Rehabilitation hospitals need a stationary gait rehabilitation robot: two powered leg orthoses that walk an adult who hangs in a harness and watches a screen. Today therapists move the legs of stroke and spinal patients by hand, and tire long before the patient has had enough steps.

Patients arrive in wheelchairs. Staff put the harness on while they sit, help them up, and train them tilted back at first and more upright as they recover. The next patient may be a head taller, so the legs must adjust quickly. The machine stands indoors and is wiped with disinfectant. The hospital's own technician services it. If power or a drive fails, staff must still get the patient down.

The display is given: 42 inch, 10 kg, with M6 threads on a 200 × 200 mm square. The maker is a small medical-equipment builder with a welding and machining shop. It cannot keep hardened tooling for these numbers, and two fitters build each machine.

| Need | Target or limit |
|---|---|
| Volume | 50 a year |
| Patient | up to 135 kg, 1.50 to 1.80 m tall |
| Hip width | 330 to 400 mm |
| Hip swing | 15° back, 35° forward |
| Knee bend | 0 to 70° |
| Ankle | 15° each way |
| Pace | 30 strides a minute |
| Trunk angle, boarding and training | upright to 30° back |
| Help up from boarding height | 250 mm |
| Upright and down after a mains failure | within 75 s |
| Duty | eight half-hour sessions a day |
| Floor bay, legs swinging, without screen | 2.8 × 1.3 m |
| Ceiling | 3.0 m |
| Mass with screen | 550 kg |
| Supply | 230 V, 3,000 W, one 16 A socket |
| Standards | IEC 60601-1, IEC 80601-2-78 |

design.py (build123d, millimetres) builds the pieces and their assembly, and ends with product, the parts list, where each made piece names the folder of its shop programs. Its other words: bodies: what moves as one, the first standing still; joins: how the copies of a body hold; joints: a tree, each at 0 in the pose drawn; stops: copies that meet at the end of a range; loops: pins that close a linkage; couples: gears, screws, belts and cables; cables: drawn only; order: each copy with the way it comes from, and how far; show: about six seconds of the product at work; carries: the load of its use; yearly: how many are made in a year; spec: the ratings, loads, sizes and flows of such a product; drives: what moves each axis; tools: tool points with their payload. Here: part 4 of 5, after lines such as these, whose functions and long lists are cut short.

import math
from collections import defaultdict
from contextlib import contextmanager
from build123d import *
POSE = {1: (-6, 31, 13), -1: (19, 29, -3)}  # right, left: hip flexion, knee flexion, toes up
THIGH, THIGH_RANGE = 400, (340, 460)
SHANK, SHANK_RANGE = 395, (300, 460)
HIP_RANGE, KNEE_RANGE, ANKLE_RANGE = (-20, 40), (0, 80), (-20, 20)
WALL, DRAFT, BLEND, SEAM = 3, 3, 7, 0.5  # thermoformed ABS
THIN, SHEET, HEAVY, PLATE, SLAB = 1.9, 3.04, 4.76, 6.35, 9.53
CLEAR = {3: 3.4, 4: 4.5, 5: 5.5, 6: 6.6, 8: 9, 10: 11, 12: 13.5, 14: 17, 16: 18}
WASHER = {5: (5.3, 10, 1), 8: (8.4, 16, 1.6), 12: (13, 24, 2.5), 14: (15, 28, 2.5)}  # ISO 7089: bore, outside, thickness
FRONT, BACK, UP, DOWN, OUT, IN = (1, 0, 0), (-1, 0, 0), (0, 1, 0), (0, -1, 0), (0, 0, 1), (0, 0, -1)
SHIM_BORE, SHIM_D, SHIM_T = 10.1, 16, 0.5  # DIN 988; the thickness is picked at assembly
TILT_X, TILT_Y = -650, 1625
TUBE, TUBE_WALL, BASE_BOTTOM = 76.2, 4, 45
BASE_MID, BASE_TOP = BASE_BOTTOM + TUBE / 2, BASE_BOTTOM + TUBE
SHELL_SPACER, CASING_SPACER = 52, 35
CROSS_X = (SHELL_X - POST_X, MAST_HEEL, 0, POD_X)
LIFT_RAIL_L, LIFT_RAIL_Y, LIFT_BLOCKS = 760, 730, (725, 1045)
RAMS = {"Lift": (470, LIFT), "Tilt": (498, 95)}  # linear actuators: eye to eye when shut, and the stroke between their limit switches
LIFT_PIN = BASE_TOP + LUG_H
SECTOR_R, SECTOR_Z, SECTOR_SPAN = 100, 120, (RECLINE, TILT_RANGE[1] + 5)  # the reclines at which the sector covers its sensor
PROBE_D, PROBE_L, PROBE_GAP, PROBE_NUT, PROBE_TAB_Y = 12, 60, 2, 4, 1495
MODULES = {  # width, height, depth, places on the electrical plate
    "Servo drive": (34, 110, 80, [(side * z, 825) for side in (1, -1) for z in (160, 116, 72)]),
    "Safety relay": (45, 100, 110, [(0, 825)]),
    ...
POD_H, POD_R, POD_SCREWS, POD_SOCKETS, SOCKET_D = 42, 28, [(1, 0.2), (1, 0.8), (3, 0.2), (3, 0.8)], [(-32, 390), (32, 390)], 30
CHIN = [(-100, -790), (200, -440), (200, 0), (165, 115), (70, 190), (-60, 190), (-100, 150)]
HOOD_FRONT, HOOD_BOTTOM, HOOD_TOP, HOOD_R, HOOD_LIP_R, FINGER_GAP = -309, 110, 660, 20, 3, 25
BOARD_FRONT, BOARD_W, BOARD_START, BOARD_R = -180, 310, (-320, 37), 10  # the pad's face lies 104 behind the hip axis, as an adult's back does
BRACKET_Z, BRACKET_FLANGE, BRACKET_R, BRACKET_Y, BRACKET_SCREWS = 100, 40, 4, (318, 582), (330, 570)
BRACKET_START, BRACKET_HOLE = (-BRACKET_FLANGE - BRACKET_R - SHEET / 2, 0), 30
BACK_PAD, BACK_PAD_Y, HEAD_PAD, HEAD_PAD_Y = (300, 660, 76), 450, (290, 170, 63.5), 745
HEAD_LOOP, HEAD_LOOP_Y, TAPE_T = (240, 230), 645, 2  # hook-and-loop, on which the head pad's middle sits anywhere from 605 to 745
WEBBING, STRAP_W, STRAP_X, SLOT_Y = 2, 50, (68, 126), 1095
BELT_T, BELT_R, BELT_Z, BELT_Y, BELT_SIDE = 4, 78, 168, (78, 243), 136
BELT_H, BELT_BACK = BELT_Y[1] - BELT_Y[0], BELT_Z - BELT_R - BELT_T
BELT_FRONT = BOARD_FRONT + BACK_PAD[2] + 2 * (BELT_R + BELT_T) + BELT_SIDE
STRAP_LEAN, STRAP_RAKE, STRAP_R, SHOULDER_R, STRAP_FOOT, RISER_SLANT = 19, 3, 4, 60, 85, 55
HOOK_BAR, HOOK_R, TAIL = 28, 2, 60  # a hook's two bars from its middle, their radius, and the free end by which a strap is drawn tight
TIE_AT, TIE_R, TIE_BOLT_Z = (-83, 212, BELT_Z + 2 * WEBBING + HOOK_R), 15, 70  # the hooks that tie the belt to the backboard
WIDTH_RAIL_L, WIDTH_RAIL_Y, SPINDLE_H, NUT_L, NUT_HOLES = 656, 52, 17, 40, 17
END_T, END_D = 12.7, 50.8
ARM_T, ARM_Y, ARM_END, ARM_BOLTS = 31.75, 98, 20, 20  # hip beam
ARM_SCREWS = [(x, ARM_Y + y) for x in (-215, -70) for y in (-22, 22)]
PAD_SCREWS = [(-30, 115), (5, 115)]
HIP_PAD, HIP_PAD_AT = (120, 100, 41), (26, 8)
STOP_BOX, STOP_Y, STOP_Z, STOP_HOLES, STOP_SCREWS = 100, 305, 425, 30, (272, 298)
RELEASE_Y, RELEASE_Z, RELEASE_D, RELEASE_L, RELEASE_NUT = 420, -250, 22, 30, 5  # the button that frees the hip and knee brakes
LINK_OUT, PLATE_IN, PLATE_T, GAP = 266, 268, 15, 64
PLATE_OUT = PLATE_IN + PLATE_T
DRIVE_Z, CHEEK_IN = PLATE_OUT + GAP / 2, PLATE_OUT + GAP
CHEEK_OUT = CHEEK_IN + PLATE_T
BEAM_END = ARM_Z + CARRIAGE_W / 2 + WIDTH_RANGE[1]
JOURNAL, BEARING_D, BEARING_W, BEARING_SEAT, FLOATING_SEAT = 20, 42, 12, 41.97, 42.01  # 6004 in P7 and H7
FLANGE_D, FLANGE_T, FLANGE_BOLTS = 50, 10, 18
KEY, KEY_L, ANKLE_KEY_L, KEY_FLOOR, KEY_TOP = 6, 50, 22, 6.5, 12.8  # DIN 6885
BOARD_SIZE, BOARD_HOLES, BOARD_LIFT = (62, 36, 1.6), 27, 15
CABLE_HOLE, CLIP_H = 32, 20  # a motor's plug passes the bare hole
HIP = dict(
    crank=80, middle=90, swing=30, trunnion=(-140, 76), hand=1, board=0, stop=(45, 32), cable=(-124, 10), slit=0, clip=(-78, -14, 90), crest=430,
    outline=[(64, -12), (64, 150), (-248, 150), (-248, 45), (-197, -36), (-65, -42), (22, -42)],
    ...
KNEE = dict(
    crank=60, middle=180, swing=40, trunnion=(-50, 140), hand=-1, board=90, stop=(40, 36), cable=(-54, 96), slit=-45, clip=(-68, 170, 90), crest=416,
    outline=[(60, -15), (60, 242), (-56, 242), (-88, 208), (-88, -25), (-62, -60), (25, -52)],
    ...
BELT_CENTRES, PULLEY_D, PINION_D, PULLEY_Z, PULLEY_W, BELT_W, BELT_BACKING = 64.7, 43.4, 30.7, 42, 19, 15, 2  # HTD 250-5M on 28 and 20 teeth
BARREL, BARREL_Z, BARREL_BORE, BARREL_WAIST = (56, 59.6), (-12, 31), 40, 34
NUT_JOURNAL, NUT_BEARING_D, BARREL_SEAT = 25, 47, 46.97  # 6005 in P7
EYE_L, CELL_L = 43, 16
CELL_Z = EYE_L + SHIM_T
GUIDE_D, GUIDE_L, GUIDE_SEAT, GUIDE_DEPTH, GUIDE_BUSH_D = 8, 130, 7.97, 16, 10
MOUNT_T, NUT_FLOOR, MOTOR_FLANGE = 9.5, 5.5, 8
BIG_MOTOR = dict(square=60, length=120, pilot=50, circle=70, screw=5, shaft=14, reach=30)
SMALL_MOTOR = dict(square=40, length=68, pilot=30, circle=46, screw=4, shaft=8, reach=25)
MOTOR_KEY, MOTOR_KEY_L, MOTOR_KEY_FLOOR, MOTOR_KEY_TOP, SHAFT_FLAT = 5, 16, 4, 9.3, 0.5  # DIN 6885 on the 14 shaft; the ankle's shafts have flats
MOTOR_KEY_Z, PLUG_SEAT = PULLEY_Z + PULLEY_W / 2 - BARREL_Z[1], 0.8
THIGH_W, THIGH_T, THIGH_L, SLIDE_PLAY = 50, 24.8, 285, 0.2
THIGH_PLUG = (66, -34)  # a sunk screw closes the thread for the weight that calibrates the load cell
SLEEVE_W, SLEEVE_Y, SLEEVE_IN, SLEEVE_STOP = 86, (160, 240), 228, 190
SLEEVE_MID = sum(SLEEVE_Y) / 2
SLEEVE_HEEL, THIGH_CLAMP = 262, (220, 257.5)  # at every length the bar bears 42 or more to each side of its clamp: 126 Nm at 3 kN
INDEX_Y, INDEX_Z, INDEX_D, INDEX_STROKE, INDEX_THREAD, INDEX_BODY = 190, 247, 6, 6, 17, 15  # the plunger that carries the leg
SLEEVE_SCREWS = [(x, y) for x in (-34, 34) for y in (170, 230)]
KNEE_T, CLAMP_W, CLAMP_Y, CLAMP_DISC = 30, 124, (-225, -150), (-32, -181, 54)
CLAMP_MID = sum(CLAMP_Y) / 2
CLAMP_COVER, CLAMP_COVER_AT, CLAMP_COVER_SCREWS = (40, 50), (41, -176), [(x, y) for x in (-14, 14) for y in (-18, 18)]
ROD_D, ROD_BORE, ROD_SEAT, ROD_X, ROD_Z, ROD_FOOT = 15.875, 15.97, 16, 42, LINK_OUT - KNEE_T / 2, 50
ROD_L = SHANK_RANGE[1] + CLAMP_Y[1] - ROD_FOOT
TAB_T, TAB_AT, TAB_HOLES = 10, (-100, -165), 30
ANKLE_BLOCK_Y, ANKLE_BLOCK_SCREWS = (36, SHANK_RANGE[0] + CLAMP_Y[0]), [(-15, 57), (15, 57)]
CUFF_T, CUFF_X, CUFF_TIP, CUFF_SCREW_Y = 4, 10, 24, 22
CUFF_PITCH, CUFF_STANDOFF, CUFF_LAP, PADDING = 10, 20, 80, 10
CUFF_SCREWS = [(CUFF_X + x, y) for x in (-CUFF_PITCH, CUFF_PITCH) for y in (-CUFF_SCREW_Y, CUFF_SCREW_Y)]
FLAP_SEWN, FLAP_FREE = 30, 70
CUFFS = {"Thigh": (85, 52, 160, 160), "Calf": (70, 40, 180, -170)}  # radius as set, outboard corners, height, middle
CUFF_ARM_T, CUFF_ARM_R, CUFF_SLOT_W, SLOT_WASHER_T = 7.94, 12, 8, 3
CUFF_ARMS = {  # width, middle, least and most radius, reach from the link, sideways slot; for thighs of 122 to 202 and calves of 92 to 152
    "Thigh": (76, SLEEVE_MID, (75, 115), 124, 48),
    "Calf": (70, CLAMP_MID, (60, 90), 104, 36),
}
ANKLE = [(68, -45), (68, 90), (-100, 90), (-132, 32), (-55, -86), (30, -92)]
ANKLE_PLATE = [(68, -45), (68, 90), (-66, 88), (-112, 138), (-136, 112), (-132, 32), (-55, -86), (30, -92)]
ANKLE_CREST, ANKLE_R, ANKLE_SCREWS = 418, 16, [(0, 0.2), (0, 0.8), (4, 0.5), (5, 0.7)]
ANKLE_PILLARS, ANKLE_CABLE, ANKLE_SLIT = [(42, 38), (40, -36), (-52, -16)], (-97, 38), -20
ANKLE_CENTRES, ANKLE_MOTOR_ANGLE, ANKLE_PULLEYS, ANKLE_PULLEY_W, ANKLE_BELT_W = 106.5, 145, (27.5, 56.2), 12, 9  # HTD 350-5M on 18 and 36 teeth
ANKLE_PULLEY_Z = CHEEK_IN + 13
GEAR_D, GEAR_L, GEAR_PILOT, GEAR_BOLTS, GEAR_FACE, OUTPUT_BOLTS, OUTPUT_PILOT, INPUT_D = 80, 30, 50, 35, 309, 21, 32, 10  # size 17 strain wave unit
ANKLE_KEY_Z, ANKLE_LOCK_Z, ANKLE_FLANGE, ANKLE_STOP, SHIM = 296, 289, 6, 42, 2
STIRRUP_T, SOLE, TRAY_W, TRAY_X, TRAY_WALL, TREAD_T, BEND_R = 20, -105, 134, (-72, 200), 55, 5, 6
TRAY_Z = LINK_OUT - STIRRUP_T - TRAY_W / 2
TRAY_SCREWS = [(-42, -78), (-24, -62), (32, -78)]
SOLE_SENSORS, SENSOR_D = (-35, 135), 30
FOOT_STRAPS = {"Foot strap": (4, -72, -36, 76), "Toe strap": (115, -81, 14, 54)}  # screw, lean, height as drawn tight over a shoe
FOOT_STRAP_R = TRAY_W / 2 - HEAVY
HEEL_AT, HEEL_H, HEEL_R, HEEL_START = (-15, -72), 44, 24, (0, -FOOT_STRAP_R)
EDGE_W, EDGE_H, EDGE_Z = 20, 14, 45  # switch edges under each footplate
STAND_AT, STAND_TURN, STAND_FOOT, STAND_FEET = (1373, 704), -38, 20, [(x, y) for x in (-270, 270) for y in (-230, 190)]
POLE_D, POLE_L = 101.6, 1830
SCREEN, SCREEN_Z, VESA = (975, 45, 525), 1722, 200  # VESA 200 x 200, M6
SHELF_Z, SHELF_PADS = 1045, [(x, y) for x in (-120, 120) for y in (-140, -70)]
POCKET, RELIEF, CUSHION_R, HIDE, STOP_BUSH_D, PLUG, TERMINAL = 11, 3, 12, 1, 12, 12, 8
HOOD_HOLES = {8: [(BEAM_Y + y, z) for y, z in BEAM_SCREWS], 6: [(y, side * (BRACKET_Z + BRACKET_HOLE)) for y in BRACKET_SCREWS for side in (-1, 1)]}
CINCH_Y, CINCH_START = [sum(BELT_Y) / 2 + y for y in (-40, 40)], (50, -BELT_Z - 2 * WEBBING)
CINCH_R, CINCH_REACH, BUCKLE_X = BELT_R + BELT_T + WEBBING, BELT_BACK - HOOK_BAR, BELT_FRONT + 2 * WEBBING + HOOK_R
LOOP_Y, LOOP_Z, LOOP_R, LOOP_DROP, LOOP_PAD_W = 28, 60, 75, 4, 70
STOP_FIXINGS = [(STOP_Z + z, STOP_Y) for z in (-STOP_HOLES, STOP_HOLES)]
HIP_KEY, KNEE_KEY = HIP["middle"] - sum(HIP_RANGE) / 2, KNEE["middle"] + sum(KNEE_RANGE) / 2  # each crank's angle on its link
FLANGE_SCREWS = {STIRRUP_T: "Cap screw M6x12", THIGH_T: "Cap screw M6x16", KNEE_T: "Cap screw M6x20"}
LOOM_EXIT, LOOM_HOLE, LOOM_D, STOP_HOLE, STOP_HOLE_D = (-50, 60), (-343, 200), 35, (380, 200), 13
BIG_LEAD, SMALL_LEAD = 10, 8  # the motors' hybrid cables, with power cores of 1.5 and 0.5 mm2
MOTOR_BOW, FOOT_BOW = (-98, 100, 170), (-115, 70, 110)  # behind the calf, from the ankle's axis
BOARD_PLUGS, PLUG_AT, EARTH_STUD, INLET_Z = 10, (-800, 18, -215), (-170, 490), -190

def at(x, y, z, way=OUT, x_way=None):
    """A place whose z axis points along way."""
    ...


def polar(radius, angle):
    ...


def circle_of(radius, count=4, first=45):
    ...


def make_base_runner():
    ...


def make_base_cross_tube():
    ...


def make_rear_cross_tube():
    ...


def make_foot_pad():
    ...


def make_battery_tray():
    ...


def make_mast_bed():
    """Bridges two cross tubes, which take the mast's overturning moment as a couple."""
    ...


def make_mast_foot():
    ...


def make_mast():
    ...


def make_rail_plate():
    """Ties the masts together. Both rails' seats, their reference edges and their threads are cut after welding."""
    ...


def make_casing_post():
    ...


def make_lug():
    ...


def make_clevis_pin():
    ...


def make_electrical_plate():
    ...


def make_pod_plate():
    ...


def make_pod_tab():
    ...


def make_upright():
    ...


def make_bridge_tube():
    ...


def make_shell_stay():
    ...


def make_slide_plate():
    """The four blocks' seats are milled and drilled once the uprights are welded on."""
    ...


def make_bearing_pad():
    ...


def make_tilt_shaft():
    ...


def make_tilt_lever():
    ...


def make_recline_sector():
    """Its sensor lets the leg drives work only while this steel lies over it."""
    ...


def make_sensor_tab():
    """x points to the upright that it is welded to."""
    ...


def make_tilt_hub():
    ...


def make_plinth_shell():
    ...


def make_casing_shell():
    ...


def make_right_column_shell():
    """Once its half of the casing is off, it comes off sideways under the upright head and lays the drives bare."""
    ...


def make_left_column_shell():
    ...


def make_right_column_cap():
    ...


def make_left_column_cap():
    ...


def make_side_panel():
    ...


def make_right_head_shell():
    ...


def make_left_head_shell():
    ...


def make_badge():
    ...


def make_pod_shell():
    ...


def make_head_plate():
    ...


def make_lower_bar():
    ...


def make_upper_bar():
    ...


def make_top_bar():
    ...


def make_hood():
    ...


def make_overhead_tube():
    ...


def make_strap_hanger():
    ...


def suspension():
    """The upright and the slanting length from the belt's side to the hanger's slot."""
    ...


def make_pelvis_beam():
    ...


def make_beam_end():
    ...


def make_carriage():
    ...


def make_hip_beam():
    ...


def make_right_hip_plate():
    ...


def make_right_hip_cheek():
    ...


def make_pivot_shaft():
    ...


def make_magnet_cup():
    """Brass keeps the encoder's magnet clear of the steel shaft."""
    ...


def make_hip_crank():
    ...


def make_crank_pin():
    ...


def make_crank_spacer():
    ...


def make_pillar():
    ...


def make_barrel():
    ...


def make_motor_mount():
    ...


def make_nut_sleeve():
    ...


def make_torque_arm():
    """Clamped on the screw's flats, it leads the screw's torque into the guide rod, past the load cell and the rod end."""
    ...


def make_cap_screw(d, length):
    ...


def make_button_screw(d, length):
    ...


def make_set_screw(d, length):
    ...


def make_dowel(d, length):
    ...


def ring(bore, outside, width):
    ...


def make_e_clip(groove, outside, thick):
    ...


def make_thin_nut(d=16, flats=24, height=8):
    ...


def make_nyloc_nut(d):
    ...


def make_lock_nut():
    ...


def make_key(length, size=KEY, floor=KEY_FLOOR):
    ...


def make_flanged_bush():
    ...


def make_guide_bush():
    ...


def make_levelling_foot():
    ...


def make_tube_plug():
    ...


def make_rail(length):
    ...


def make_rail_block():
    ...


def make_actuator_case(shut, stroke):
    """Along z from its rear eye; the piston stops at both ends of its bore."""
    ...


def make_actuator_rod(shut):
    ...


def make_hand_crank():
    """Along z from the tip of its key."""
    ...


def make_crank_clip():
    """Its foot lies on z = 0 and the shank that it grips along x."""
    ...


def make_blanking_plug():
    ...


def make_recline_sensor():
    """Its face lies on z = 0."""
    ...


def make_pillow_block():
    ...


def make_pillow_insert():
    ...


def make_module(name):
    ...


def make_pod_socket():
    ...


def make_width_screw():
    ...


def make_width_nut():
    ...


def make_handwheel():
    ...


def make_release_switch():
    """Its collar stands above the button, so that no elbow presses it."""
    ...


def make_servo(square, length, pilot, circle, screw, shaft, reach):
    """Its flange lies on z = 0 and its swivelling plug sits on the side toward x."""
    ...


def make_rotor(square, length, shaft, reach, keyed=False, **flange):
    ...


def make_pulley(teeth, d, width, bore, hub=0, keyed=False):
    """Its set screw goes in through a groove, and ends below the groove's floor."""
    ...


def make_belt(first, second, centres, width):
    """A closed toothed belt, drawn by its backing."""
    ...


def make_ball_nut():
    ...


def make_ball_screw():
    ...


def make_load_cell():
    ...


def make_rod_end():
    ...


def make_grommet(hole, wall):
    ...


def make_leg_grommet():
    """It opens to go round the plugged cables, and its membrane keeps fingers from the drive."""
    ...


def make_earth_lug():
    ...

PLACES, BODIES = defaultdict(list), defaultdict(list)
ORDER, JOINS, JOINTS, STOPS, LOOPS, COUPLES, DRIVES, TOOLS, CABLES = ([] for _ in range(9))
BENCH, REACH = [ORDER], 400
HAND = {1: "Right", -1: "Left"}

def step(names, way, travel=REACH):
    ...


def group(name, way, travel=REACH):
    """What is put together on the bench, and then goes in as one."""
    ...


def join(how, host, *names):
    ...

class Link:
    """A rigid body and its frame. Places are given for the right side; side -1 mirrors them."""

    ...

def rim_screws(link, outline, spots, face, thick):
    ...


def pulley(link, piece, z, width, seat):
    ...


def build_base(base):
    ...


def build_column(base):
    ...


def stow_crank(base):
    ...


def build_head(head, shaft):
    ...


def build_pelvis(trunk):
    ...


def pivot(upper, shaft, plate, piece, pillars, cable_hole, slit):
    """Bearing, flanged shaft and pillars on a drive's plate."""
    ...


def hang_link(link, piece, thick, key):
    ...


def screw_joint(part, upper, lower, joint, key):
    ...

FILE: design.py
def fit_cuff(link, limb, z):
    (radius, corner, _, middle), y = CUFFS[limb], CUFF_ARMS[limb][1]
    for layer, end in enumerate((-1, 1)):
        link.fit(limb + " cuff arm", at(CUFF_X + end * radius, y, z - layer * CUFF_ARM_T, IN, (end, 0, 0)), IN, 30)
    link.screws("Button screw M6x25", [at(a, y + b, z - 2 * CUFF_ARM_T, IN) for a, b in CUFF_SCREWS])
    widest = z - CUFF_STANDOFF - corner - CUFF_TIP
    centre = Pos(CUFF_X, middle, widest) * Rot(0, 0, 90 - 90 * link.side)
    spots = [at(CUFF_X + end * radius, y + b, widest + CUFF_TIP / 2, (end, 0, 0)) for end in (-1, 1) for b in (-CUFF_SCREW_Y, CUFF_SCREW_Y)]
    with group(link.name + " cuff", link.way(IN), 120):
        band = link.fit(limb + " cuff", centre)
        link.fit(limb + " cuff flap", centre * Rot(0, FLAP_FREE, 0), IN, sew=band)  # sewn at one end, hook-and-loop in shear at the other
        link.fit_all("Cuff nut", [spot * at(0, 0, -CUFF_T, IN) for spot in spots], 20)
        link.fit(limb + " cuff padding", centre * Rot(0, -90, 0), UP, glue=band)
    link.fit_all("Slot washer", [spot * Pos(0, 0, CUFF_ARM_T) for spot in spots], 20)
    link.screws("Button screw M5x16", [spot * Pos(0, 0, CUFF_ARM_T + SLOT_WASHER_T) for spot in spots])


def fit_pad(link, piece, place, board):
    with group(f"{link.name} {piece.lower()}", link.way(FRONT)):
        pad = link.fit(piece, place, glue=board)
        return link.fit(piece + " cover", place, Plane(place).z_dir, glue=pad)


def build_ankle(name, lower, foot):
    plate = lower.fit("{} ankle plate", Pos(0, 0, PLATE_OUT))
    pivot(lower, foot, plate, "Ankle shaft", ANKLE_PILLARS, ANKLE_CABLE, ANKLE_SLIT)
    lower.fit("Dowel 10x20", Pos(0, -ANKLE_STOP, PLATE_IN - 8), press=plate)
    foot.fit("Shaft washer", Pos(0, 0, PLATE_OUT))
    foot.fit("Ankle key", Pos(0, 0, ANKLE_KEY_Z), FRONT)
    line = lower.child(place=Rot(0, 0, ANKLE_MOTOR_ANGLE))
    stator = line.child(place=Pos(ANKLE_CENTRES, 0) * Rot(0, 0, 90))
    wave, rotor = line.child(name + " wave generator"), stator.child(name + " rotor", Rot(0, 0, -90))
    with group(name + " drive", lower.way(OUT)):
        lower.fit("{} ankle cheek", Pos(0, 0, CHEEK_IN))
        gear = wave.put("Wave generator"), foot.put("Flexspline")
        step([line.put("Reducer case"), *gear], lower.way(IN))
        motor = stator.put("Servo 100 W", Pos(0, 0, CHEEK_IN)), rotor.put("Rotor 100 W", Pos(0, 0, CHEEK_IN))
        step(motor, lower.way(IN))
        line.screws("Button screw M4x16", [Pos(x, y, CHEEK_IN + MOUNT_T) for x, y in circle_of(GEAR_BOLTS)])
        stator.bolts("Cap screw M4x20", "Nyloc nut M4", MOTOR_FLANGE + NUT_FLOOR, [at(x, y, CHEEK_IN - MOTOR_FLANGE, IN, UP) for x, y in circle_of(SMALL_MOTOR["circle"] / 2)])
        driven = pulley(wave, "Reducer pulley", ANKLE_PULLEY_Z, ANKLE_PULLEY_W, INPUT_D / 2 - SHAFT_FLAT)
        driver = pulley(rotor, "Ankle pulley", ANKLE_PULLEY_Z, ANKLE_PULLEY_W, SMALL_MOTOR["shaft"] / 2 - SHAFT_FLAT)
        belt = line.put("Ankle belt", Pos(0, 0, ANKLE_PULLEY_Z + ANKLE_PULLEY_W / 2))
        BENCH[-1].append({"put": [belt], "in_place": "wound"})  # an endless belt, slipped on with the motor slid in and then tensioned
        foot.fit("Ankle hub", way=IN)
        foot.screws("Cap screw M4x12", [at(x, y, GEAR_FACE - ANKLE_FLANGE, IN) for x, y in circle_of(OUTPUT_BOLTS)])
    lower.screws("Button screw M6x20", [Pos(x, y, CHEEK_IN + MOUNT_T) for x, y in ANKLE_PILLARS])
    foot.screws("Set screw M4x8", [at(-JOURNAL / 2 - 8, 0, ANKLE_LOCK_Z, BACK)])
    with group(name + " rods", lower.way(IN)):
        block = lower.fit("Ankle block", Pos(0, 0, ROD_Z) * Rot(0, 0, 90 - 90 * lower.side))
        rods = [lower.fit("Shank rod", at(x, ROD_FOOT, ROD_Z, UP), UP) for x in (ROD_X, -ROD_X)]
        lower.screws("Cap screw M6x20", [at(x, ANKLE_BLOCK_Y[0] + 6, ROD_Z, DOWN) for x in (ROD_X, -ROD_X)])
    lower.screws("Cap screw M8x40", [at(x, y, 2 * ROD_Z - PLATE_IN + 8, IN) for x, y in ANKLE_BLOCK_SCREWS])
    with group(name + " footplate", foot.way(IN)):
        foot.fit("{} stirrup", Pos(0, 0, LINK_OUT))
        tray = foot.fit("Footplate", at(0, 0, TRAY_Z, OUT, DOWN), IN)
        foot.fit("Heel cup", at(*HEEL_AT, TRAY_Z, OUT, BACK), BACK)
        foot.screws("Button screw M6x20", [at(x, y, TRAY_Z + FOOT_STRAP_R - THIN * (x < HEEL_AT[0]), IN) for x, y in TRAY_SCREWS])
        foot.bolts("Button screw M6x16", "Nyloc nut M6", THIN + HEAVY, [Pos(x, y, TRAY_Z - FOOT_STRAP_R + THIN) for x, y in TRAY_SCREWS[:2]])
    foot.screws(FLANGE_SCREWS[STIRRUP_T], [at(x, y, LINK_OUT - STIRRUP_T + 6, IN) for x, y in circle_of(FLANGE_BOLTS)])
    foot.fit("Tread", at(0, SOLE, TRAY_Z, UP, FRONT), UP, glue=tray)
    for x in SOLE_SENSORS:
        foot.fit("Sole sensor", at(x, SOLE, TRAY_Z, UP), UP, glue=tray)
        foot.fit("Sole grommet", at(x, SOLE - HEAVY, TRAY_Z, DOWN), DOWN, press=tray)
    for z in (TRAY_Z - EDGE_Z, TRAY_Z + EDGE_Z):
        foot.fit("Switch edge", at(0, SOLE - HEAVY, z, DOWN, FRONT), DOWN, glue=tray)  # pressed by the floor, the casing or a helper's foot, it opens the stop circuit
    for piece, (x, y, lean, height) in FOOT_STRAPS.items():
        hoop = Pos(x, y, TRAY_Z) * Rot(0, 0, 90 + lean)
        halves = [foot.fit(piece, hoop * Rot(turn, 0, 0), UP) for turn in (0, 180)]
        foot.fit("Foot buckle", hoop * at(height + WEBBING + HOOK_R, 0, 0, FRONT, OUT), (*polar(1, 90 + lean), 0), 30, tie=halves)  # each half is reeved round one of its bars
        seats = [at(x, y, TRAY_Z + end * (FOOT_STRAP_R - WEBBING), (0, 0, -end)) for end in (-1, 1)]
        foot.fit_all("Strap washer", seats, 20)
        heads = [seat * Pos(0, 0, 1.2) for seat in seats]
        if piece == "Foot strap":
            foot.screws("Button screw M5x16", [heads.pop()])  # into the stirrup
        foot.bolts("Button screw M5x12", "Dome nut", 1.2 + WEBBING + HEAVY, heads)
    lower.joint(wave.name, "hinge", wave, wave.point(0, 0, CHEEK_IN), PITCH_AXIS)
    lower.joint(rotor.name, "hinge", rotor, rotor.point(0, 0, CHEEK_IN), PITCH_AXIS)
    COUPLES.append({"follows": wave.name, "drive": name, "ratio": -50, "between": gear, "unit": True})
    COUPLES.append({"follows": rotor.name, "drive": wave.name, "between": [driver, driven], "belt": belt})
    TOOLS.append({"on": tray, "at": foot.point(50, SOLE + TREAD_T, TRAY_Z), "payload_kg": 5})  # the harness carries the patient; this is a foot and its share of the leg
    return motor, stator, block, rods[0]


def build_leg(hip):
    hand = HAND[hip.side].lower()
    flexion, bend, toes = POSE[hip.side]
    thigh = hip.child(hand + " thigh", Rot(0, 0, flexion))
    sleeve = thigh.child(hand + " thigh sleeve", Pos(0, -THIGH))
    shank = sleeve.child(hand + " shank", Rot(0, 0, -bend))
    lower = shank.child(hand + " ankle unit", Pos(0, -SHANK))
    foot = lower.child(hand + " foot", Rot(0, 0, toes))

    hip.joint(hand + " hip", "hinge", thigh, hip.point(0, 0, DRIVE_Z), PITCH_AXIS, [v - flexion for v in HIP_RANGE])
    with group(hand + " hip", hip.way(OUT)):
        hip_motor, *hip_drive = screw_joint("hip", hip, thigh, HIP, HIP_KEY)
        bar = hang_link(thigh, "{} thigh link", THIGH_T, HIP_KEY)
        thigh.screws("Button screw M6x16", [Pos(*THIGH_PLUG, LINK_OUT - 4)])
    hip.screws("Cap screw M8x45", [at(x, y, PLATE_IN - ARM_T, IN) for x, y in ARM_SCREWS])

    with group(hand + " knee", hip.way(OUT)):
        knee_motor, *knee_drive = screw_joint("knee", sleeve, shank, KNEE, KNEE_KEY)
        clamp = hang_link(shank, "{} knee link", KNEE_T, KNEE_KEY)
        lid = shank.child(place=Pos(*CLAMP_COVER_AT, LINK_OUT))
        lid.fit("Clamp cover")
        lid.screws("Button screw M4x8", [Pos(x, y, THIN) for x, y in CLAMP_COVER_SCREWS])
        shank.fit("Ankle socket", Pos(*TAB_AT, LINK_OUT - TAB_T), IN)
        shank.screws("Button screw M4x12", [Pos(TAB_AT[0], TAB_AT[1] + y, LINK_OUT - 3) for y in (-TAB_HOLES, TAB_HOLES)])
        sleeve.fit("Sleeve liner", Pos(0, 0, (LINK_OUT + PLATE_IN) / 2), IN)
    bush = sleeve.fit("Stop bush", Pos(0, SLEEVE_STOP, LINK_OUT - THIGH_T - SLIDE_PLAY), IN)
    sleeve.fit("{} thigh sleeve", way=IN)
    sleeve.screws("Cap screw M6x45", [at(x, y, SLEEVE_IN + 6, IN) for x, y in [*SLEEVE_SCREWS, (0, SLEEVE_STOP)]])
    plunger = sleeve.child(place=at(SLEEVE_W / 2, INDEX_Y, INDEX_Z, FRONT))
    knob = plunger.child(hand + " thigh pin")
    index = [plunger.put("Index plunger"), knob.put("Index pin")]
    step(index, sleeve.way(FRONT))
    sleeve.joint(knob.name, "slide", knob, knob.point(), knob.way(OUT), (0, INDEX_STROKE), holds_by=index)
    STOPS.extend({"joint": knob.name, "at": end, "between": index} for end in (0, INDEX_STROKE))
    sleeve.fit("Clamp lever", at(THIGH_W / 2, *THIGH_CLAMP, FRONT, DOWN) * Rot(0, 0, -20), FRONT)  # it takes up the bar's play
    span = [v - THIGH for v in THIGH_RANGE]
    thigh.joint(hand + " thigh length", "slide", sleeve, sleeve.point(0, SLEEVE_MID, LINK_OUT - THIGH_T / 2), thigh.way(DOWN), span, holds_by=[index[1], bar], after={knob.name: INDEX_STROKE})
    STOPS.extend({"joint": hand + " thigh length", "at": end, "between": [bush, bar]} for end in span)
    sleeve.joint(hand + " knee", "hinge", shank, sleeve.point(0, 0, DRIVE_Z), [-v for v in PITCH_AXIS], [v - bend for v in KNEE_RANGE])

    with group(hand + " ankle", shank.way(DOWN)):
        ankle_motor, stator, block, rod = build_ankle(hand + " ankle", lower, foot)
    tops = [at(x, ROD_FOOT + ROD_L, ROD_Z, UP) for x in (ROD_X, -ROD_X)]
    washers = [lower.fit("Rod washer", top, IN) for top in tops]
    lower.screws("Button screw M6x12", [top * Pos(0, 0, 2) for top in tops])
    lever = shank.fit("Clamp lever", at(ROD_X + ROD_D / 2, CLAMP_MID, ROD_Z, FRONT, DOWN), FRONT)
    span = [v - SHANK for v in SHANK_RANGE]
    shank.joint(hand + " shank length", "slide", lower, shank.point(0, CLAMP_MID, ROD_Z), shank.way(DOWN), span, holds_by=[lever, rod])
    STOPS.extend({"joint": hand + " shank length", "at": end, "between": [stop, clamp]} for end, stop in zip(span, (block, washers[0])))
    lower.joint(hand + " ankle", "hinge", foot, lower.point(0, 0, PLATE_OUT), PITCH_AXIS, [v - toes for v in ANKLE_RANGE])
    # Each screw pushes 1,920 N at rated torque, on at least 66 mm at the hip and 44 mm at the knee; the peaks are the drives' current limits.
    # Without power, each spring-applied brake holds its screw against 2,800 N: 186 Nm at the hip and 124 Nm at the knee.
    for part, motor, rated, peak, speed in (("hip", hip_motor, 127, 190, 180), ("knee", knee_motor, 85, 110, 240), ("ankle", ankle_motor, 21, 35, 180)):
        DRIVES.append({"joint": f"{hand} {part}", "by": motor, "rated": rated, "peak": peak, "speed": speed, "brake": part != "ankle"})

    for link, piece, outline, spots in ((hip, "{} hip cover", HIP["outline"], HIP["screws"]), (sleeve, "{} thigh cover", KNEE["outline"], KNEE["screws"]), (lower, "{} ankle cover", ANKLE_PLATE, ANKLE_SCREWS)):
        cover = link.fit(piece, Pos(0, 0, PLATE_OUT))
        rim_screws(link, outline, spots, PLATE_OUT, PLATE_T)
    for piece in ("Ankle panel frame", "Ankle panel"):
        lower.fit(piece, Pos(ANKLE[0][0], 44, PLATE_OUT) * Rot(0, -DRAFT, 0) * at(WALL + 0.1, 0, 62, FRONT, UP), FRONT, glue=cover)
    face = PLATE_IN - ARM_T - PLATE
    plate = hip.fit("Pad plate", Pos(0, 0, face + PLATE / 2), FRONT)
    hip.screws("Button screw M8x25", [at(x, y, face, IN) for x, y in PAD_SCREWS])
    fit_pad(hip, "Hip pad", at(*HIP_PAD_AT, face, IN, FRONT), plate)
    return dict(hip=hip, thigh=thigh, sleeve=sleeve, shank=shank, lower=lower, foot=foot, stator=stator, hip_drive=hip_drive, knee_drive=knee_drive)


def build_support(trunk):
    """Stop buttons, backrest and pelvis strap."""
    face = HOOD_FRONT + END_D
    for side in HAND:
        half = trunk.child(side=side)
        with group(f"{HAND[side].lower()} stop", half.way(FRONT)):
            half.fit("Stop bracket", at(face + PLATE / 2, 0, 0, BACK, OUT))
            step([half.put(piece, at(face + PLATE, STOP_Y, STOP_Z, FRONT, OUT)) for piece in ("Stop base", "Stop lid", "Stop button")], half.way(FRONT))
            half.screws("Button screw M5x16", [at(face, y, z, BACK) for z, y in STOP_FIXINGS])
        half.screws("Cap screw M5x16", [at(face + PLATE, y, BEAM_END + END_T / 2, FRONT) for y in STOP_SCREWS])
        half.fit("Back bracket", at(HOOD_FRONT, sum(BRACKET_Y) / 2, BRACKET_Z, FRONT, IN), FRONT)
    trunk.screws("Cap screw M6x20", [at(HOOD_FRONT + SHEET, y, z, FRONT) for y, z in HOOD_HOLES[6]])
    with group("backboard", trunk.way(FRONT)):
        board = trunk.fit("Backboard", at(0, 0, 0, UP, FRONT), FRONT)
        tie = trunk.fit("Pelvis strap", Pos(*TIE_AT) * Pos(-HOOK_BAR, 0), BACK)
        spots = [at(BOARD_FRONT, TIE_AT[1], side * TIE_BOLT_Z, FRONT) for side in HAND]
        trunk.fit_all("Strap washer", [spot * at(0, 0, -PLATE - WEBBING, IN) for spot in spots], 20)
        trunk.bolts("Button screw M5x16", "Nyloc nut M5", PLATE + WEBBING + 1.2, spots)
    trunk.bolts("Button screw M6x20", "Nyloc nut M6", PLATE + SHEET, [at(BOARD_FRONT, y, side * (BRACKET_Z - BRACKET_HOLE), FRONT) for y in BRACKET_SCREWS for side in HAND], aside=UP)
    cover = fit_pad(trunk, "Back pad", at(BOARD_FRONT, BACK_PAD_Y, 0, FRONT, IN), board)
    front = BOARD_FRONT + BACK_PAD[2]
    loop = trunk.fit("Head pad loop", at(front, HEAD_LOOP_Y, 0, FRONT, IN), FRONT, glue=cover)
    with group("head pad", trunk.way(FRONT)):
        hook = trunk.fit("Head pad hook", at(front + TAPE_T, HEAD_PAD_Y, 0, FRONT, IN), FRONT, glue=loop)  # no glue here: hook-and-loop holds over the same faces, and is pulled off and pressed on again at the patient's height
        fit_pad(trunk, "Head pad", at(front + 2 * TAPE_T, HEAD_PAD_Y, 0, FRONT, IN), hook)
    return tie


def build_harness(trunk, tie):
    """It comes off at four hooks overhead and two at the backboard, and is put on the seated patient. One whose legs bear no weight is brought with the ward's hoist."""
    adjuster, eye = Pos(-HOOK_BAR, 0), Pos(HOOK_BAR, 0) * Rot(0, 180, 0)
    shoulder = Pos(STRAP_FOOT + suspension()[0], 0, SHOULDER_R - BELT_Z) * Rot(0, -STRAP_LEAN, 0) * at(RISER_SLANT + HOOK_BAR, 0, -SHOULDER_R - WEBBING - HOOK_R, IN, BACK)
    planes = [Pos(x, SLOT_Y) * Rot(0, 0, -STRAP_RAKE) * at(0, -SLOT_Y, 0, IN, UP) for x in STRAP_X]
    straps = [trunk.put(piece, plane * shoulder * adjuster) for piece, plane in zip(("Rear strap", "Front strap"), planes)]
    BENCH[-1].append({"put": straps, "in_place": "threaded"})
    join("tie", "Strap hanger-1", *straps)  # looped through the slots
    with group("harness", trunk.way(FRONT)):
        belt = trunk.fit("Harness belt", at(BELT_FRONT, sum(BELT_Y) / 2, 0, BACK, OUT))
        trunk.fit("Belt tongue", at(BELT_FRONT - BELT_T - BELT_R, sum(BELT_Y) / 2, BELT_BACK, IN, FRONT), UP, sew=belt)  # sewn to the right end only
        cinches = {}
        for side in HAND:
            half = trunk.child(side=side)
            risers = [half.fit("Riser", plane, sew=belt) for plane in planes]
            for plane, *ends in zip(planes, risers, straps):
                half.fit("Strap hook", plane * shoulder, tie=ends)  # webbing goes round each bar: a bar-tacked eye, and the adjustable end
            tab = half.fit("Tie tab", Pos(*TIE_AT) * eye, sew=risers[0])
            half.fit("Strap hook", Pos(*TIE_AT), tie=[tab, tie])
            cinches[side] = [half.fit("Cinch strap", at(0, y, 0, IN, FRONT), sew=risers[1]) for y in CINCH_Y]  # stitched through riser and belt
        for y, *ends in zip(CINCH_Y, *cinches.values()):
            trunk.fit("Buckle", at(BUCKLE_X, y, 0, FRONT, OUT), FRONT, tie=ends)
        for side in HAND:
            groin = trunk.child(place=at(BUCKLE_X - WEBBING, LOOP_Y, LOOP_Z, FRONT, UP), side=side)
            tab = groin.fit("Loop tab", Pos(HOOK_BAR, 0) * Rot(0, 0, 180), BACK, tie=cinches[side][0])
            loop = groin.fit("Leg loop", adjuster, BACK, sew=belt)
            groin.fit("Loop pad", adjuster * Rot(0, 180, 0), FRONT, 40, glue=loop)
            groin.fit("Strap hook", tie=[tab, loop])


def build_stand(stand):
    top = STAND_FOOT + SLAB
    plate = stand.fit("Stand base", Pos(0, 0, STAND_FOOT))
    pole = stand.fit("Stand pole", Pos(0, 0, top), weld=plate)
    arm = stand.fit("Shelf arm", Pos(0, 0, SHELF_Z), weld=pole)
    face = stand.child(place=at(0, -POLE_D / 2 - HEAVY, SCREEN_Z, DOWN, FRONT))
    face.fit("Screen mount", Pos(0, 0, -HEAVY), weld=pole)
    stand.fit("Pole cap", Pos(0, 0, top + POLE_L), press=pole)
    for x, y in STAND_FEET:
        stand.fit("Stand foot", Pos(x, y), IN, glue=plate)
    pads = [stand.fit("Shelf pad", Pos(x, y, SHELF_Z + PLATE), glue=arm) for x, y in SHELF_PADS]
    stand.fit("Glass shelf", Pos(0, 0, SHELF_Z + PLATE + 12), glue=pads)
    screen = face.put("Screen")
    step([screen, face.put("Screen panel")], face.way(OUT))
    face.screws("Button screw M6x12", [at(x * VESA / 2, y * VESA / 2, -HEAVY, IN) for x in (-1, 1) for y in (-1, 1)])
    face.fit("Sensor bar", Pos(0, SCREEN[2] / 2, 25), UP, glue=screen)
    return face


PITCH_AXIS = [0, -1, 0]
base = Link("base", Plane.XZ.location * Pos(TILT_X, 0))
panel, pod, earths, battery = build_base(base)
column, head, tilt_shaft, tilt_case = build_column(base)
stow_crank(base)
trunk = build_head(head, tilt_shaft)
legs = {side: build_leg(hip) for side, hip in build_pelvis(trunk).items()}
for leg in legs.values():
    fit_cuff(leg["sleeve"], "Thigh", SLEEVE_IN)
    fit_cuff(leg["shank"], "Calf", LINK_OUT - KNEE_T)
build_harness(trunk, build_support(trunk))
stand = Link("base", Pos(*STAND_AT) * Rot(0, 0, STAND_TURN))  # it stands apart on the floor, but counts with the base
screen_back = build_stand(stand)


# ---- Cables
def cable(d, *points, finish="black rubber"):
    CABLES.append({"d": d, "finish": finish, "through": list(points)})


def backward(points):
    return [[body, spot, [-v for v in way]] for body, spot, way in points[::-1]]


def terminal(name, end=1, copy=0, shift=0):
    """Leaves a module's upper (1) or lower (-1) terminal, until it is clear of the other modules."""
    _, height, depth, places = MODULES[name]
    x, y = places[copy]
    return [panel.via(x + shift, y + end * height / 4, z, OUT) for z in (HEAVY + depth + TERMINAL, 138)]


def patch(d, source, load, **more):
    a, b = Vector(source[-1][1]), Vector(load[-1][1])
    cable(d, *source, ["base", list((a + b) / 2 + Vector(panel.way(OUT)) * min(60, (b - a).length / 2)), list((b - a).normalized())], *backward(load), **more)


def wire_base():
    width, height, depth, _ = MODULES["Mains inlet"]
    inlet = base.child(place=Pos(CROSS_X[0] - TUBE / 2, BASE_MID, INLET_Z))
    cable(8, inlet.via(-depth - TERMINAL, 0, -height / 4, BACK), base.via(-680, 8, PLUG_AT[2], BACK), base.via(*PLUG_AT, BACK))
    cable(7, inlet.via(-20, width / 2, 20, UP), base.via(-465, 185, -130, (0, 1, 1)), *backward(terminal("Transformer", -1)))
    cable(3, inlet.via(-20, width / 2, -10, UP), base.via(-400, 350, -205, (1, 1, 0)), panel.via(EARTH_STUD[0] - 15, 440, 30, (0, 1, -1)), earths[0].via(0, -20, 3.5, UP), finish="green plastic")
    cable(3, inlet.via(-20, width / 2, 0, UP), earths[1].via(0, -42, 10, UP), earths[1].via(0, -20, 3.5, UP), finish="green plastic")
    patch(7, terminal("Transformer", shift=60), terminal("Motor supply", -1))
    patch(7, terminal("Transformer", shift=20), terminal("Logic supply", -1))
    patch(12, terminal("Motor supply", shift=40), terminal("Capacitor buffer", shift=40))
    patch(12, terminal("Capacitor buffer", shift=-40), terminal("Contactor", -1, 0, -12))
    patch(12, terminal("Contactor", 1, 0, -12), terminal("Contactor", -1, 1, -12))
    patch(7, terminal("Logic supply", shift=-30), terminal("Backup unit", -1, shift=12))
    _, length, high, _ = MODULES["Battery"]
    cable(7, battery.via(0, -length / 4, high + TERMINAL, OUT), base.via(-400, 400, 130, (0, 1, -2)), *backward(terminal("Backup unit", -1, shift=-12)), finish="red plastic")
    patch(7, terminal("Backup unit", shift=-16), terminal("Contactor", -1, 0, 4))
    patch(7, terminal("Contactor", 1, 0, 4), terminal("Contactor", -1, 1, 4))
    for k, load in enumerate((terminal("Diode block", shift=4), terminal("Safety relay", -1, shift=7), terminal("Edge relay", -1, shift=4), terminal("Controller", -1, shift=-30))):
        patch(5, terminal("Backup unit", shift=8 * k - 8), load)
    for k in range(2):  # coil and mirror contact
        patch(5, terminal("Safety relay", -1, shift=7 * k - 14), terminal("Contactor", -1, k, 18), finish="yellow plastic")
    patch(5, terminal("Safety relay", -1), terminal("Actuator driver"), finish="yellow plastic")
    patch(5, terminal("Edge relay", -1, shift=-4), terminal("Safety relay", shift=14), finish="yellow plastic")
    patch(7, terminal("Contactor", 1, 1, 19), terminal("Actuator driver", shift=-20))
    patch(4, terminal("Controller", shift=-60), terminal("Actuator driver", shift=20))
    patch(6, terminal("Contactor", 1, 1, -20), terminal("Brake chopper"), finish="red plastic")
    for k in range(6):
        patch(6, terminal("Contactor", 1, 1, 4 * k - 14), terminal("Servo drive", -1, k, -8), finish="red plastic")
    bus = [terminal("Controller", shift=65), *(terminal("Servo drive", -1, k, 8) for k in (0, 1, 2, 5, 4, 3)), terminal("Safety relay", shift=-14)]
    patch(4, terminal("Contactor", 1, 1, 12), terminal("Servo drive", -1, 3))
    for source, load in zip(bus, bus[1:]):  # CAN, safe torque off, and the brakes' 24 V from drive to drive
        patch(5, source, load, finish="grey plastic")
    for k, drive in enumerate((3, 4, 1, 0)):  # to the brake cores of hips and knees
        patch(3, terminal("Diode block", -1, shift=4 * k - 6), terminal("Servo drive", 1, drive, 10))
    cable(4, *terminal("Safety relay"), base.via(-395, 930, 30, UP), column.via(-240, 1320, 140, (2, 1, 0)), column.via(-50, 1400, 138, (3, 1, 0)), column.via(0, TILT_Y - SECTOR_R - PROBE_GAP - PROBE_L, SECTOR_Z, UP), finish="yellow plastic")
    cable(7, base.via(0, LIFT_PIN + 70, -105, IN), base.via(-130, 230, -220, BACK), base.via(-400, 420, -215, UP), *backward(terminal("Actuator driver", -1, shift=-20)))
    cable(7, tilt_case.via(0, 105, 70, UP), column.via(-25, 1125, -138, (-1, 2, 0)), column.via(-230, 1290, -140, BACK), base.via(-430, 840, -90, DOWN), *backward(terminal("Actuator driver", -1, shift=20)))
    under = [(100, 25, BACK), (-260, 25, BACK), (-358, 150, UP), (-435, 500, UP)]
    for k, (x, y) in enumerate(POD_SOCKETS):
        z = 100 + 15 * k
        cable(4, pod.via(x, y, POD_H - 25, IN), pod.via(x, y - 60, -28, DOWN), pod.via(x, 150, -28, DOWN), base.via(105, BASE_TOP + 4, -x, BACK), base.via(75, 80, -x, DOWN), base.via(20, 25, z, BACK),
              *(base.via(a, b, z, way) for a, b, way in under[1:]), *backward(terminal("Controller", -1, shift=z - 105)))
    cable(12, screen_back.via(160, -190, 0, IN), stand.via(170, 0, 1400, IN), stand.via(190, 0, 1000, IN), stand.via(105, 0, 620, IN), stand.via(40, 80, 250, IN), stand.via(-120, 130, 50, BACK), stand.via(-315, 125, 38, BACK), stand.via(-500, 30, 8, (-1, -1, 0)),
          base.via(1000, 8, -700, (-1, 0, 1)), base.via(600, 8, -250, (-1, 0, 1)), *(base.via(a, b, 150, way) for a, b, way in under), *backward(terminal("Controller", -1, shift=45)))  # the screen's 24 V, video and camera leads in one sleeve
    cable(4, screen_back.via(0, SCREEN[2] / 2 + 20, -3, IN), screen_back.via(0, SCREEN[2] / 2 - 20, -35, DOWN), screen_back.via(0, SCREEN[2] / 2 - 60, 0, OUT))

def wire_leg(side, hip, thigh, sleeve, shank, lower, foot, stator, hip_drive, knee_drive):
    ground, riser, back = (link.child(side=side) for link in (base, column, trunk))

    def up_column(row, lane):
        return [ground.via(-395 + row, 930, 60 + lane, UP), riser.via(-260 + row, 1300, 60 + lane, (1, 3, 0)), riser.via(-150, 1500 - row, 60 + lane, FRONT), riser.via(-20, 1440 - row, 60 + lane, FRONT),  # slack for the tilt
                riser.via(120, TILT_Y + LOOM_EXIT[0] - row, LOOM_EXIT[1] + lane, FRONT), riser.via(CHIN[1][0] - 3, TILT_Y + LOOM_EXIT[0] - row, LOOM_EXIT[1] + lane, (3, -1, 0))]

    def to_hip(row, lane):
        return [*up_column(row, lane), back.via(-368 - row, 250, 70 + lane, (0, -3, 1)), back.via(-366 - row, 180, 150 + lane, (0, -1, 1)), back.via(LOOM_HOLE[0] - row, HOOD_BOTTOM, LOOM_HOLE[1] + lane, DOWN),
                hip.via(-275, 20 - row, 208 + lane, FRONT)]  # slack for the width

    def to_thigh(row, lane):
        return [*to_hip(row, lane), hip.via(-222 + row, 80, 208 + lane, UP), hip.via(-160, 150 - row, 208 + lane, FRONT), hip.via(-92 - row, 70, 212 + lane, (1, -4, 1)),  # slack for hip, thigh length and knee
                hip.via(HIP["clip"][0] - row, HIP["clip"][1], PLATE_IN - CLIP_H + lane, DOWN), thigh.via(-70 - row, -100, 248 + lane, DOWN), sleeve.via(KNEE["clip"][0] - row, KNEE["clip"][1], PLATE_IN - CLIP_H + lane, DOWN)]

    def motor_plug(drive, joint, x, z):
        """Ends at the plug on the motor's inboard face, coming along x or z of the barrel."""
        radius, face = 0.2 * BIG_MOTOR["square"], (BIG_MOTOR["square"] + PLUG) / 2
        return drive[0].via(BELT_CENTRES - x * radius, -face * joint["hand"], BARREL_Z[1] - PLUG_SEAT * BIG_MOTOR["length"] - z * radius, (x, 0, z))

    def board_plug(link, joint, end):
        board = link.child(place=Pos(0, 0, CHEEK_OUT + BOARD_LIFT) * Rot(0, 0, joint["board"]))
        return [board.via(end * side * BOARD_PLUGS, BOARD_SIZE[1] / 2 + gap, 3.5, DOWN) for gap in (14, -1)]

    def load_cell(drive):
        return drive[1].via(-13, 0, CELL_Z + CELL_L / 2, BACK)

    drives = [terminal("Servo drive", 1, k + 3 * (side < 0)) for k in range(3)]
    inputs = [terminal("Controller", shift=side * (10 + 12 * k)) for k in range(3)]
    (hx, hy), (kx, ky), (ax, ay), (tx, ty) = HIP["cable"], KNEE["cable"], ANKLE_CABLE, TAB_AT
    grommet, tab, socket = (PLATE_IN + PLATE_OUT - POCKET) / 2, LINK_OUT - TAB_T - 10, TAB_HOLES + 7
    cable(BIG_LEAD, *drives[0], *to_hip(5.2, 8), hip.via(hx - 50, hy, 245, (4, 0, 1)), hip.via(hx, hy, grommet, (1, 0, 1)), motor_plug(hip_drive, HIP, 0, -1))
    cable(4, *inputs[0], *to_hip(12, 2), hip.via(hx - 45, hy - 6, 246, (4, 0, 1)), hip.via(hx, hy - 8.5, grommet, (3, -1, 4)), hip.via(-100, -22, 279, (1, -1, 0)), hip.via(-88, -32, 300, OUT), hip.via(-82, -32, 342, OUT), hip.via(-80, 15, 373, (1, 3, 0)), hip.via(-35, 62, 377, FRONT), *board_plug(hip, HIP, -1))
    cable(3, load_cell(hip_drive), hip.via(-35, 125, 350, OUT), hip.via(0, 80, 382, DOWN), *board_plug(hip, HIP, 1))
    cable(BIG_LEAD, *drives[1], *to_thigh(-5.5, 1), sleeve.via(kx - 12, ky + 30, 250, (0, -6, 1)), sleeve.via(kx, ky, grommet, (2, -2, 3)), sleeve.via(kx + 22, ky - 15, 279, (5, -2, 0)), motor_plug(knee_drive, KNEE, 1, 0))
    cable(4, *inputs[1], *to_thigh(7, 0), sleeve.via(kx - 19, ky + 22, 250, (0, -6, 1)), sleeve.via(kx - 6.5, ky - 6.5, grommet, (0, -1, 1)), sleeve.via(-62, 60, 277, DOWN), sleeve.via(-62, -5, 277, DOWN),
          sleeve.via(-70, -28, 300, (-1, -1, 4)), sleeve.via(-70, -30, 345, OUT), *board_plug(sleeve, KNEE, -1))
    cable(3, load_cell(knee_drive), sleeve.via(-79, 46, 335, (0, 1, 2)), sleeve.via(-60, 66, 374, (2, 0, 1)), *board_plug(sleeve, KNEE, 1))  # slack for the screw's stroke
    for d, source, row, lane in ((SMALL_LEAD, drives[2], 3, -5), (4, inputs[2], -4, -7), (3, terminal("Edge relay", shift=4 * side), 1.5, 0.8)):
        cable(d, *source, *to_thigh(row, lane), sleeve.via(-76 - row, 60, 234, DOWN), shank.via(tx - row, ty + socket, tab, DOWN))

    def slack(row, bow=FOOT_BOW):
        """The bow that the shank's length draws out; the foot's leads have a deeper one, for the ankle's swing too."""
        return [shank.via(tx + row, ty - socket, tab, DOWN), lower.via(bow[0] + row, *bow[1:], DOWN)]

    cable(SMALL_LEAD, *slack(-9, MOTOR_BOW), lower.via(ax - 3, ay + 1, 232, OUT), stator.via((SMALL_MOTOR["square"] + PLUG) / 2, 0, CHEEK_IN - PLUG_SEAT * SMALL_MOTOR["length"] - 0.2 * SMALL_MOTOR["square"], OUT))
    heel, under = TRAY_X[0], SOLE - HEAVY - 5
    for k, x in enumerate(SOLE_SENSORS):
        cable(3, *slack(4 * k), foot.via(heel - 22, -70, 215 + 4 * k, (0, -3, -1)), foot.via(heel, under, TRAY_Z + 10 * k, FRONT), foot.via(x - 11, SOLE - 15, TRAY_Z, FRONT), foot.via(x, SOLE, TRAY_Z, UP))
    cable(3, *slack(8), foot.via(heel - 22, -70, 224, DOWN), foot.via(heel, under, TRAY_Z + EDGE_Z + 4, FRONT))
    cable(3, foot.via(TRAY_X[1] - 20, under, TRAY_Z + EDGE_Z - EDGE_W / 2, IN), foot.via(TRAY_X[1] - 20, under, TRAY_Z - EDGE_Z + EDGE_W / 2, IN))
    cable(5, *terminal("Safety relay", shift=7 * side), *up_column(-7, 10), back.via(-368, 360, 120, (0, 1, 2)), back.via(HOOD_FRONT - 5, *STOP_HOLE, FRONT), back.via(-272, 355, 280, (0, -1, 3)), back.via(-232, STOP_Y + 22, STOP_Z - STOP_BOX / 2, OUT))
    if side < 0:
        cable(4, *terminal("Diode block", shift=-4), *up_column(-10, -6), back.via(-366, 375, 115, (0, 1, 2)), back.via(-372, RELEASE_Y - 5, 215, OUT), trunk.via(HOOD_FRONT - RELEASE_L, RELEASE_Y, RELEASE_Z, FRONT))


base.fit("Mains plug", at(*PLUG_AT, BACK), UP)
wire_base()
for side, leg in legs.items():
    wire_leg(side, **leg)


def copies(name, piece):
    return [place * piece for place in PLACES[name]]


if __name__ == "__main__":
    assembly = Compound(children=[
        *copies("Rear cross tube", make_rear_cross_tube()),  # Rear cross tube
        *copies("Base runner", make_base_runner()),  # Base runner
        *copies("Base cross tube", make_base_cross_tube()),  # Base cross tube
        *copies("Lug", make_lug()),  # Lug
        *copies("Pod tab", make_pod_tab()),  # Pod tab
        *copies("Battery tray", make_battery_tray()),  # Battery tray
        *copies("Mast bed", make_mast_bed()),  # Mast bed
        *copies("Mast foot", make_mast_foot()),  # Mast foot
        *copies("Mast", make_mast()),  # Mast
        *copies("Rail plate", make_rail_plate()),  # Rail plate
        *copies("Washer M12", ring(*WASHER[12])),  # Washer M12
        *copies("Cap screw M12x30", make_cap_screw(12, 30)),  # Cap screw M12x30
        *copies("Casing post", make_casing_post()),  # Casing post
        *copies("Foot pad", make_foot_pad()),  # Foot pad
        *copies("Foot nut", make_thin_nut()),  # Foot nut
        *copies("Levelling foot", make_levelling_foot()),  # Levelling foot
        *copies("Tube plug", make_tube_plug()),  # Tube plug
        *copies("Lift rail", make_rail(LIFT_RAIL_L)),  # Lift rail
        *copies("Cap screw M5x16", make_cap_screw(5, 16)),  # Cap screw M5x16
        *copies("Electrical plate", make_electrical_plate()),  # Electrical plate
        *copies("Button screw M6x12", make_button_screw(6, 12)),  # Button screw M6x12
        *copies("Servo drive", make_module("Servo drive")),  # Servo drive
        *copies("Cap screw M4x8", make_cap_screw(4, 8)),  # Cap screw M4x8
        *copies("Controller", make_module("Controller")),  # Controller
        *copies("Actuator driver", make_module("Actuator driver")),  # Actuator driver
        *copies("Safety relay", make_module("Safety relay")),  # Safety relay
        *copies("Edge relay", make_module("Edge relay")),  # Edge relay
        *copies("Diode block", make_module("Diode block")),  # Diode block
        *copies("Backup unit", make_module("Backup unit")),  # Backup unit
        *copies("Battery", make_module("Battery")),  # Battery
        *copies("Contactor", make_module("Contactor")),  # Contactor
        *copies("Motor supply", make_module("Motor supply")),  # Motor supply
        *copies("Capacitor buffer", make_module("Capacitor buffer")),  # Capacitor buffer
        *copies("Logic supply", make_module("Logic supply")),  # Logic supply
        *copies("Brake chopper", make_module("Brake chopper")),  # Brake chopper
        *copies("Transformer", make_module("Transformer")),  # Transformer
        *copies("Toothed lock washer", ring(4.3, 8, 1)),  # Toothed lock washer
        *copies("Earth lug", make_earth_lug()),  # Earth lug
        *copies("Mains inlet", make_module("Mains inlet")),  # Mains inlet
        *copies("Crank clip", make_crank_clip()),  # Crank clip
        *copies("Hand crank", make_hand_crank()),  # Hand crank
        *copies("Cap screw M4x12", make_cap_screw(4, 12)),  # Cap screw M4x12
        *copies("Pod shell", make_pod_shell()),  # Pod shell
        *copies("Pod socket", make_pod_socket()),  # Pod socket
        *copies("Socket nut", ring(SOCKET_D, 38, 5)),  # Socket nut
        *copies("Pod plate", make_pod_plate()),  # Pod plate
        *copies("Button screw M4x12", make_button_screw(4, 12)),  # Button screw M4x12
        *copies("Button screw M6x16", make_button_screw(6, 16)),  # Button screw M6x16
        *copies("Rail block", make_rail_block()),  # Rail block
        *copies("Bridge tube", make_bridge_tube()),  # Bridge tube
        *copies("Upright", make_upright()),  # Upright
        *copies("Slide plate", make_slide_plate()),  # Slide plate
        *copies("Bearing pad", make_bearing_pad()),  # Bearing pad
        *copies("Shell stay", make_shell_stay()),  # Shell stay
        *copies("Sensor tab", make_sensor_tab()),  # Sensor tab
        *copies("Recline sensor", make_recline_sensor()),  # Recline sensor
        *copies("Sensor nut", make_thin_nut(PROBE_D, 17, PROBE_NUT)),  # Sensor nut
        *copies("Washer M5", ring(*WASHER[5])),  # Washer M5
        *copies("Lift actuator", make_actuator_case(*RAMS["Lift"])),  # Lift actuator
        *copies("Lift actuator rod", make_actuator_rod(RAMS["Lift"][0])),  # Lift actuator rod
        *copies("Clevis pin", make_clevis_pin()),  # Clevis pin
        *copies("E-clip 9", make_e_clip(9, 18.5, 1.1)),  # E-clip 9
        *copies("Tilt shaft", make_tilt_shaft()),  # Tilt shaft
        *copies("Tilt lever", make_tilt_lever()),  # Tilt lever
        *copies("Recline sector", make_recline_sector()),  # Recline sector
        *copies("Pillow block", make_pillow_block()),  # Pillow block
        *copies("Pillow insert", make_pillow_insert()),  # Pillow insert
        *copies("Set screw M8x8", make_set_screw(8, 8)),  # Set screw M8x8
        *copies("Washer M14", ring(*WASHER[14])),  # Washer M14
        *copies("Cap screw M14x40", make_cap_screw(14, 40)),  # Cap screw M14x40
        *copies("Tilt actuator", make_actuator_case(*RAMS["Tilt"])),  # Tilt actuator
        *copies("Tilt actuator rod", make_actuator_rod(RAMS["Tilt"][0])),  # Tilt actuator rod
        *copies("Right column cap", make_right_column_cap()),  # Right column cap
        *copies("Shell spacer", ring(CLEAR[5], 20, SHELL_SPACER)),  # Shell spacer
        *copies("Button screw M5x60", make_button_screw(5, 60)),  # Button screw M5x60
        *copies("Right column shell", make_right_column_shell()),  # Right column shell
        *copies("Side panel", make_side_panel()),  # Side panel
        *copies("Left column cap", make_left_column_cap()),  # Left column cap
        *copies("Left column shell", make_left_column_shell()),  # Left column shell
        *copies("Plinth shell", make_plinth_shell()),  # Plinth shell
        *copies("Button screw M5x12", make_button_screw(5, 12)),  # Button screw M5x12
        *copies("Casing shell", make_casing_shell()),  # Casing shell
        *copies("Casing spacer", ring(CLEAR[5], 20, CASING_SPACER)),  # Casing spacer
        *copies("Button screw M5x45", make_button_screw(5, 45)),  # Button screw M5x45
        *copies("Blanking plug", make_blanking_plug()),  # Blanking plug
        *copies("Head plate", make_head_plate()),  # Head plate
        *copies("Tilt hub", make_tilt_hub()),  # Tilt hub
        *copies("Dowel 16x70", make_dowel(16, 70)),  # Dowel 16x70
        *copies("Lower bar", make_lower_bar()),  # Lower bar
        *copies("Upper bar", make_upper_bar()),  # Upper bar
        *copies("Top bar", make_top_bar()),  # Top bar
        *copies("Cap screw M10x30", make_cap_screw(10, 30)),  # Cap screw M10x30
        *copies("Right head shell", make_right_head_shell()),  # Right head shell
        *copies("Badge", make_badge()),  # Badge
        *copies("Left head shell", make_left_head_shell()),  # Left head shell
        *copies("Hood", make_hood()),  # Hood
        *copies("Release switch", make_release_switch()),  # Release switch
        *copies("Release button", ring(0, RELEASE_D - 0.5, 8)),  # Release button
        *copies("Release nut", ring(RELEASE_D, 29, RELEASE_NUT)),  # Release nut
        *copies("Loom grommet", make_grommet(LOOM_D, THIN)),  # Loom grommet
        *copies("Stop grommet", make_grommet(STOP_HOLE_D, THIN)),  # Stop grommet
        *copies("Overhead tube", make_overhead_tube()),  # Overhead tube
        *copies("Strap hanger", make_strap_hanger()),  # Strap hanger
        *copies("Washer M8", ring(*WASHER[8])),  # Washer M8
        *copies("Cap screw M8x65", make_cap_screw(8, 65)),  # Cap screw M8x65
        *copies("Pelvis beam", make_pelvis_beam()),  # Pelvis beam
        *copies("Button screw M8x25", make_button_screw(8, 25)),  # Button screw M8x25
        *copies("Width rail", make_rail(WIDTH_RAIL_L)),  # Width rail
        *copies("Width screw", make_width_screw()),  # Width screw
        *copies("Shim ring", ring(SHIM_BORE, SHIM_D, SHIM_T)),  # Shim ring
        *copies("Right width nut", make_width_nut()),  # Right width nut
        *copies("Left width nut", make_width_nut()),  # Left width nut
        *copies("Beam end", make_beam_end()),  # Beam end
        *copies("Flanged bush", make_flanged_bush()),  # Flanged bush
        *copies("Cap screw M4x20", make_cap_screw(4, 20)),  # Cap screw M4x20
        *copies("Carriage", make_carriage()),  # Carriage
        *copies("Hip beam", make_hip_beam()),  # Hip beam
        *copies("Cap screw M10x35", make_cap_screw(10, 35)),  # Cap screw M10x35
        *copies("Cap screw M5x22", make_cap_screw(5, 22)),  # Cap screw M5x22
        *copies("Handwheel", make_handwheel()),  # Handwheel
        *copies("Set screw M4x8", make_set_screw(4, 8)),  # Set screw M4x8
        *copies("Right hip plate", make_right_hip_plate()),  # Right hip plate
        *copies("Dowel 10x90", make_dowel(10, 90)),  # Dowel 10x90
        *copies("Bearing 6004 inner", ring(JOURNAL, 27, BEARING_W)),  # Bearing 6004 inner
        *copies("Bearing 6004 outer", ring(27.1, BEARING_D, BEARING_W)),  # Bearing 6004 outer
        *copies("Leg grommet", make_leg_grommet()),  # Leg grommet
        *copies("Pillar", make_pillar()),  # Pillar
        *copies("Cap screw M6x20", make_cap_screw(6, 20)),  # Cap screw M6x20
        *copies("Pivot shaft", make_pivot_shaft()),  # Pivot shaft
        *copies("Dowel 6x16", make_dowel(6, 16)),  # Dowel 6x16
        *copies("Crank spacer", make_crank_spacer()),  # Crank spacer
        *copies("Key", make_key(KEY_L)),  # Key
        *copies("Barrel", make_barrel()),  # Barrel
        *copies("Dowel 10x22", make_dowel(10, 22)),  # Dowel 10x22
        *copies("Dowel 10x20", make_dowel(10, 20)),  # Dowel 10x20
        *copies("Bearing 6005 inner", ring(NUT_JOURNAL, 32, BEARING_W)),  # Bearing 6005 inner
        *copies("Bearing 6005 outer", ring(32.1, NUT_BEARING_D, BEARING_W)),  # Bearing 6005 outer
        *copies("Nut sleeve", make_nut_sleeve()),  # Nut sleeve
        *copies("Ball nut", make_ball_nut()),  # Ball nut
        *copies("Ball screw", make_ball_screw()),  # Ball screw
        *copies("Cap screw M4x16", make_cap_screw(4, 16)),  # Cap screw M4x16
        *copies("Guide rod", make_dowel(GUIDE_D, GUIDE_L)),  # Guide rod
        *copies("Torque arm", make_torque_arm()),  # Torque arm
        *copies("Guide bush", make_guide_bush()),  # Guide bush
        *copies("Set screw M4x6", make_set_screw(4, 6)),  # Set screw M4x6
        *copies("Motor mount", make_motor_mount()),  # Motor mount
        *copies("Button screw M4x20", make_button_screw(4, 20)),  # Button screw M4x20
        *copies("Servo 400 W", make_servo(**BIG_MOTOR)),  # Servo 400 W
        *copies("Rotor 400 W", make_rotor(**BIG_MOTOR, keyed=True)),  # Rotor 400 W
        *copies("Cap screw M5x20", make_cap_screw(5, 20)),  # Cap screw M5x20
        *copies("Nyloc nut M5", make_nyloc_nut(5)),  # Nyloc nut M5
        *copies("Nut pulley", make_pulley(28, PULLEY_D, PULLEY_W, NUT_JOURNAL, PULLEY_Z - BARREL_Z[1])),  # Nut pulley
        *copies("Lock nut", make_lock_nut()),  # Lock nut
        *copies("Motor key", make_key(MOTOR_KEY_L, MOTOR_KEY, MOTOR_KEY_FLOOR)),  # Motor key
        *copies("Motor pulley", make_pulley(20, PINION_D, PULLEY_W, BIG_MOTOR["shaft"], keyed=True)),  # Motor pulley
        *copies("Screw belt", make_belt(PULLEY_D, PINION_D, BELT_CENTRES, BELT_W)),  # Screw belt
        *copies("Load cell", make_load_cell()),  # Load cell
        *copies("Rod end", make_rod_end()),  # Rod end
        *copies("Hip crank", make_hip_crank()),  # Hip crank
        *copies("Crank pin", make_crank_pin()),  # Crank pin
        *copies("E-clip 8", make_e_clip(8, 16, 1)),  # E-clip 8
        *copies("Right hip cheek", make_right_hip_cheek()),  # Right hip cheek
        *copies("Button screw M6x25", make_button_screw(6, 25)),  # Button screw M6x25
        *copies("Shaft nut", make_thin_nut()),  # Shaft nut
        *copies("Magnet cup", make_magnet_cup()),  # Magnet cup
        *copies("Encoder magnet", ring(0, 6, 3)),  # Encoder magnet
        *copies("Board spacer", ring(3.2, 6, BOARD_LIFT)),  # Board spacer
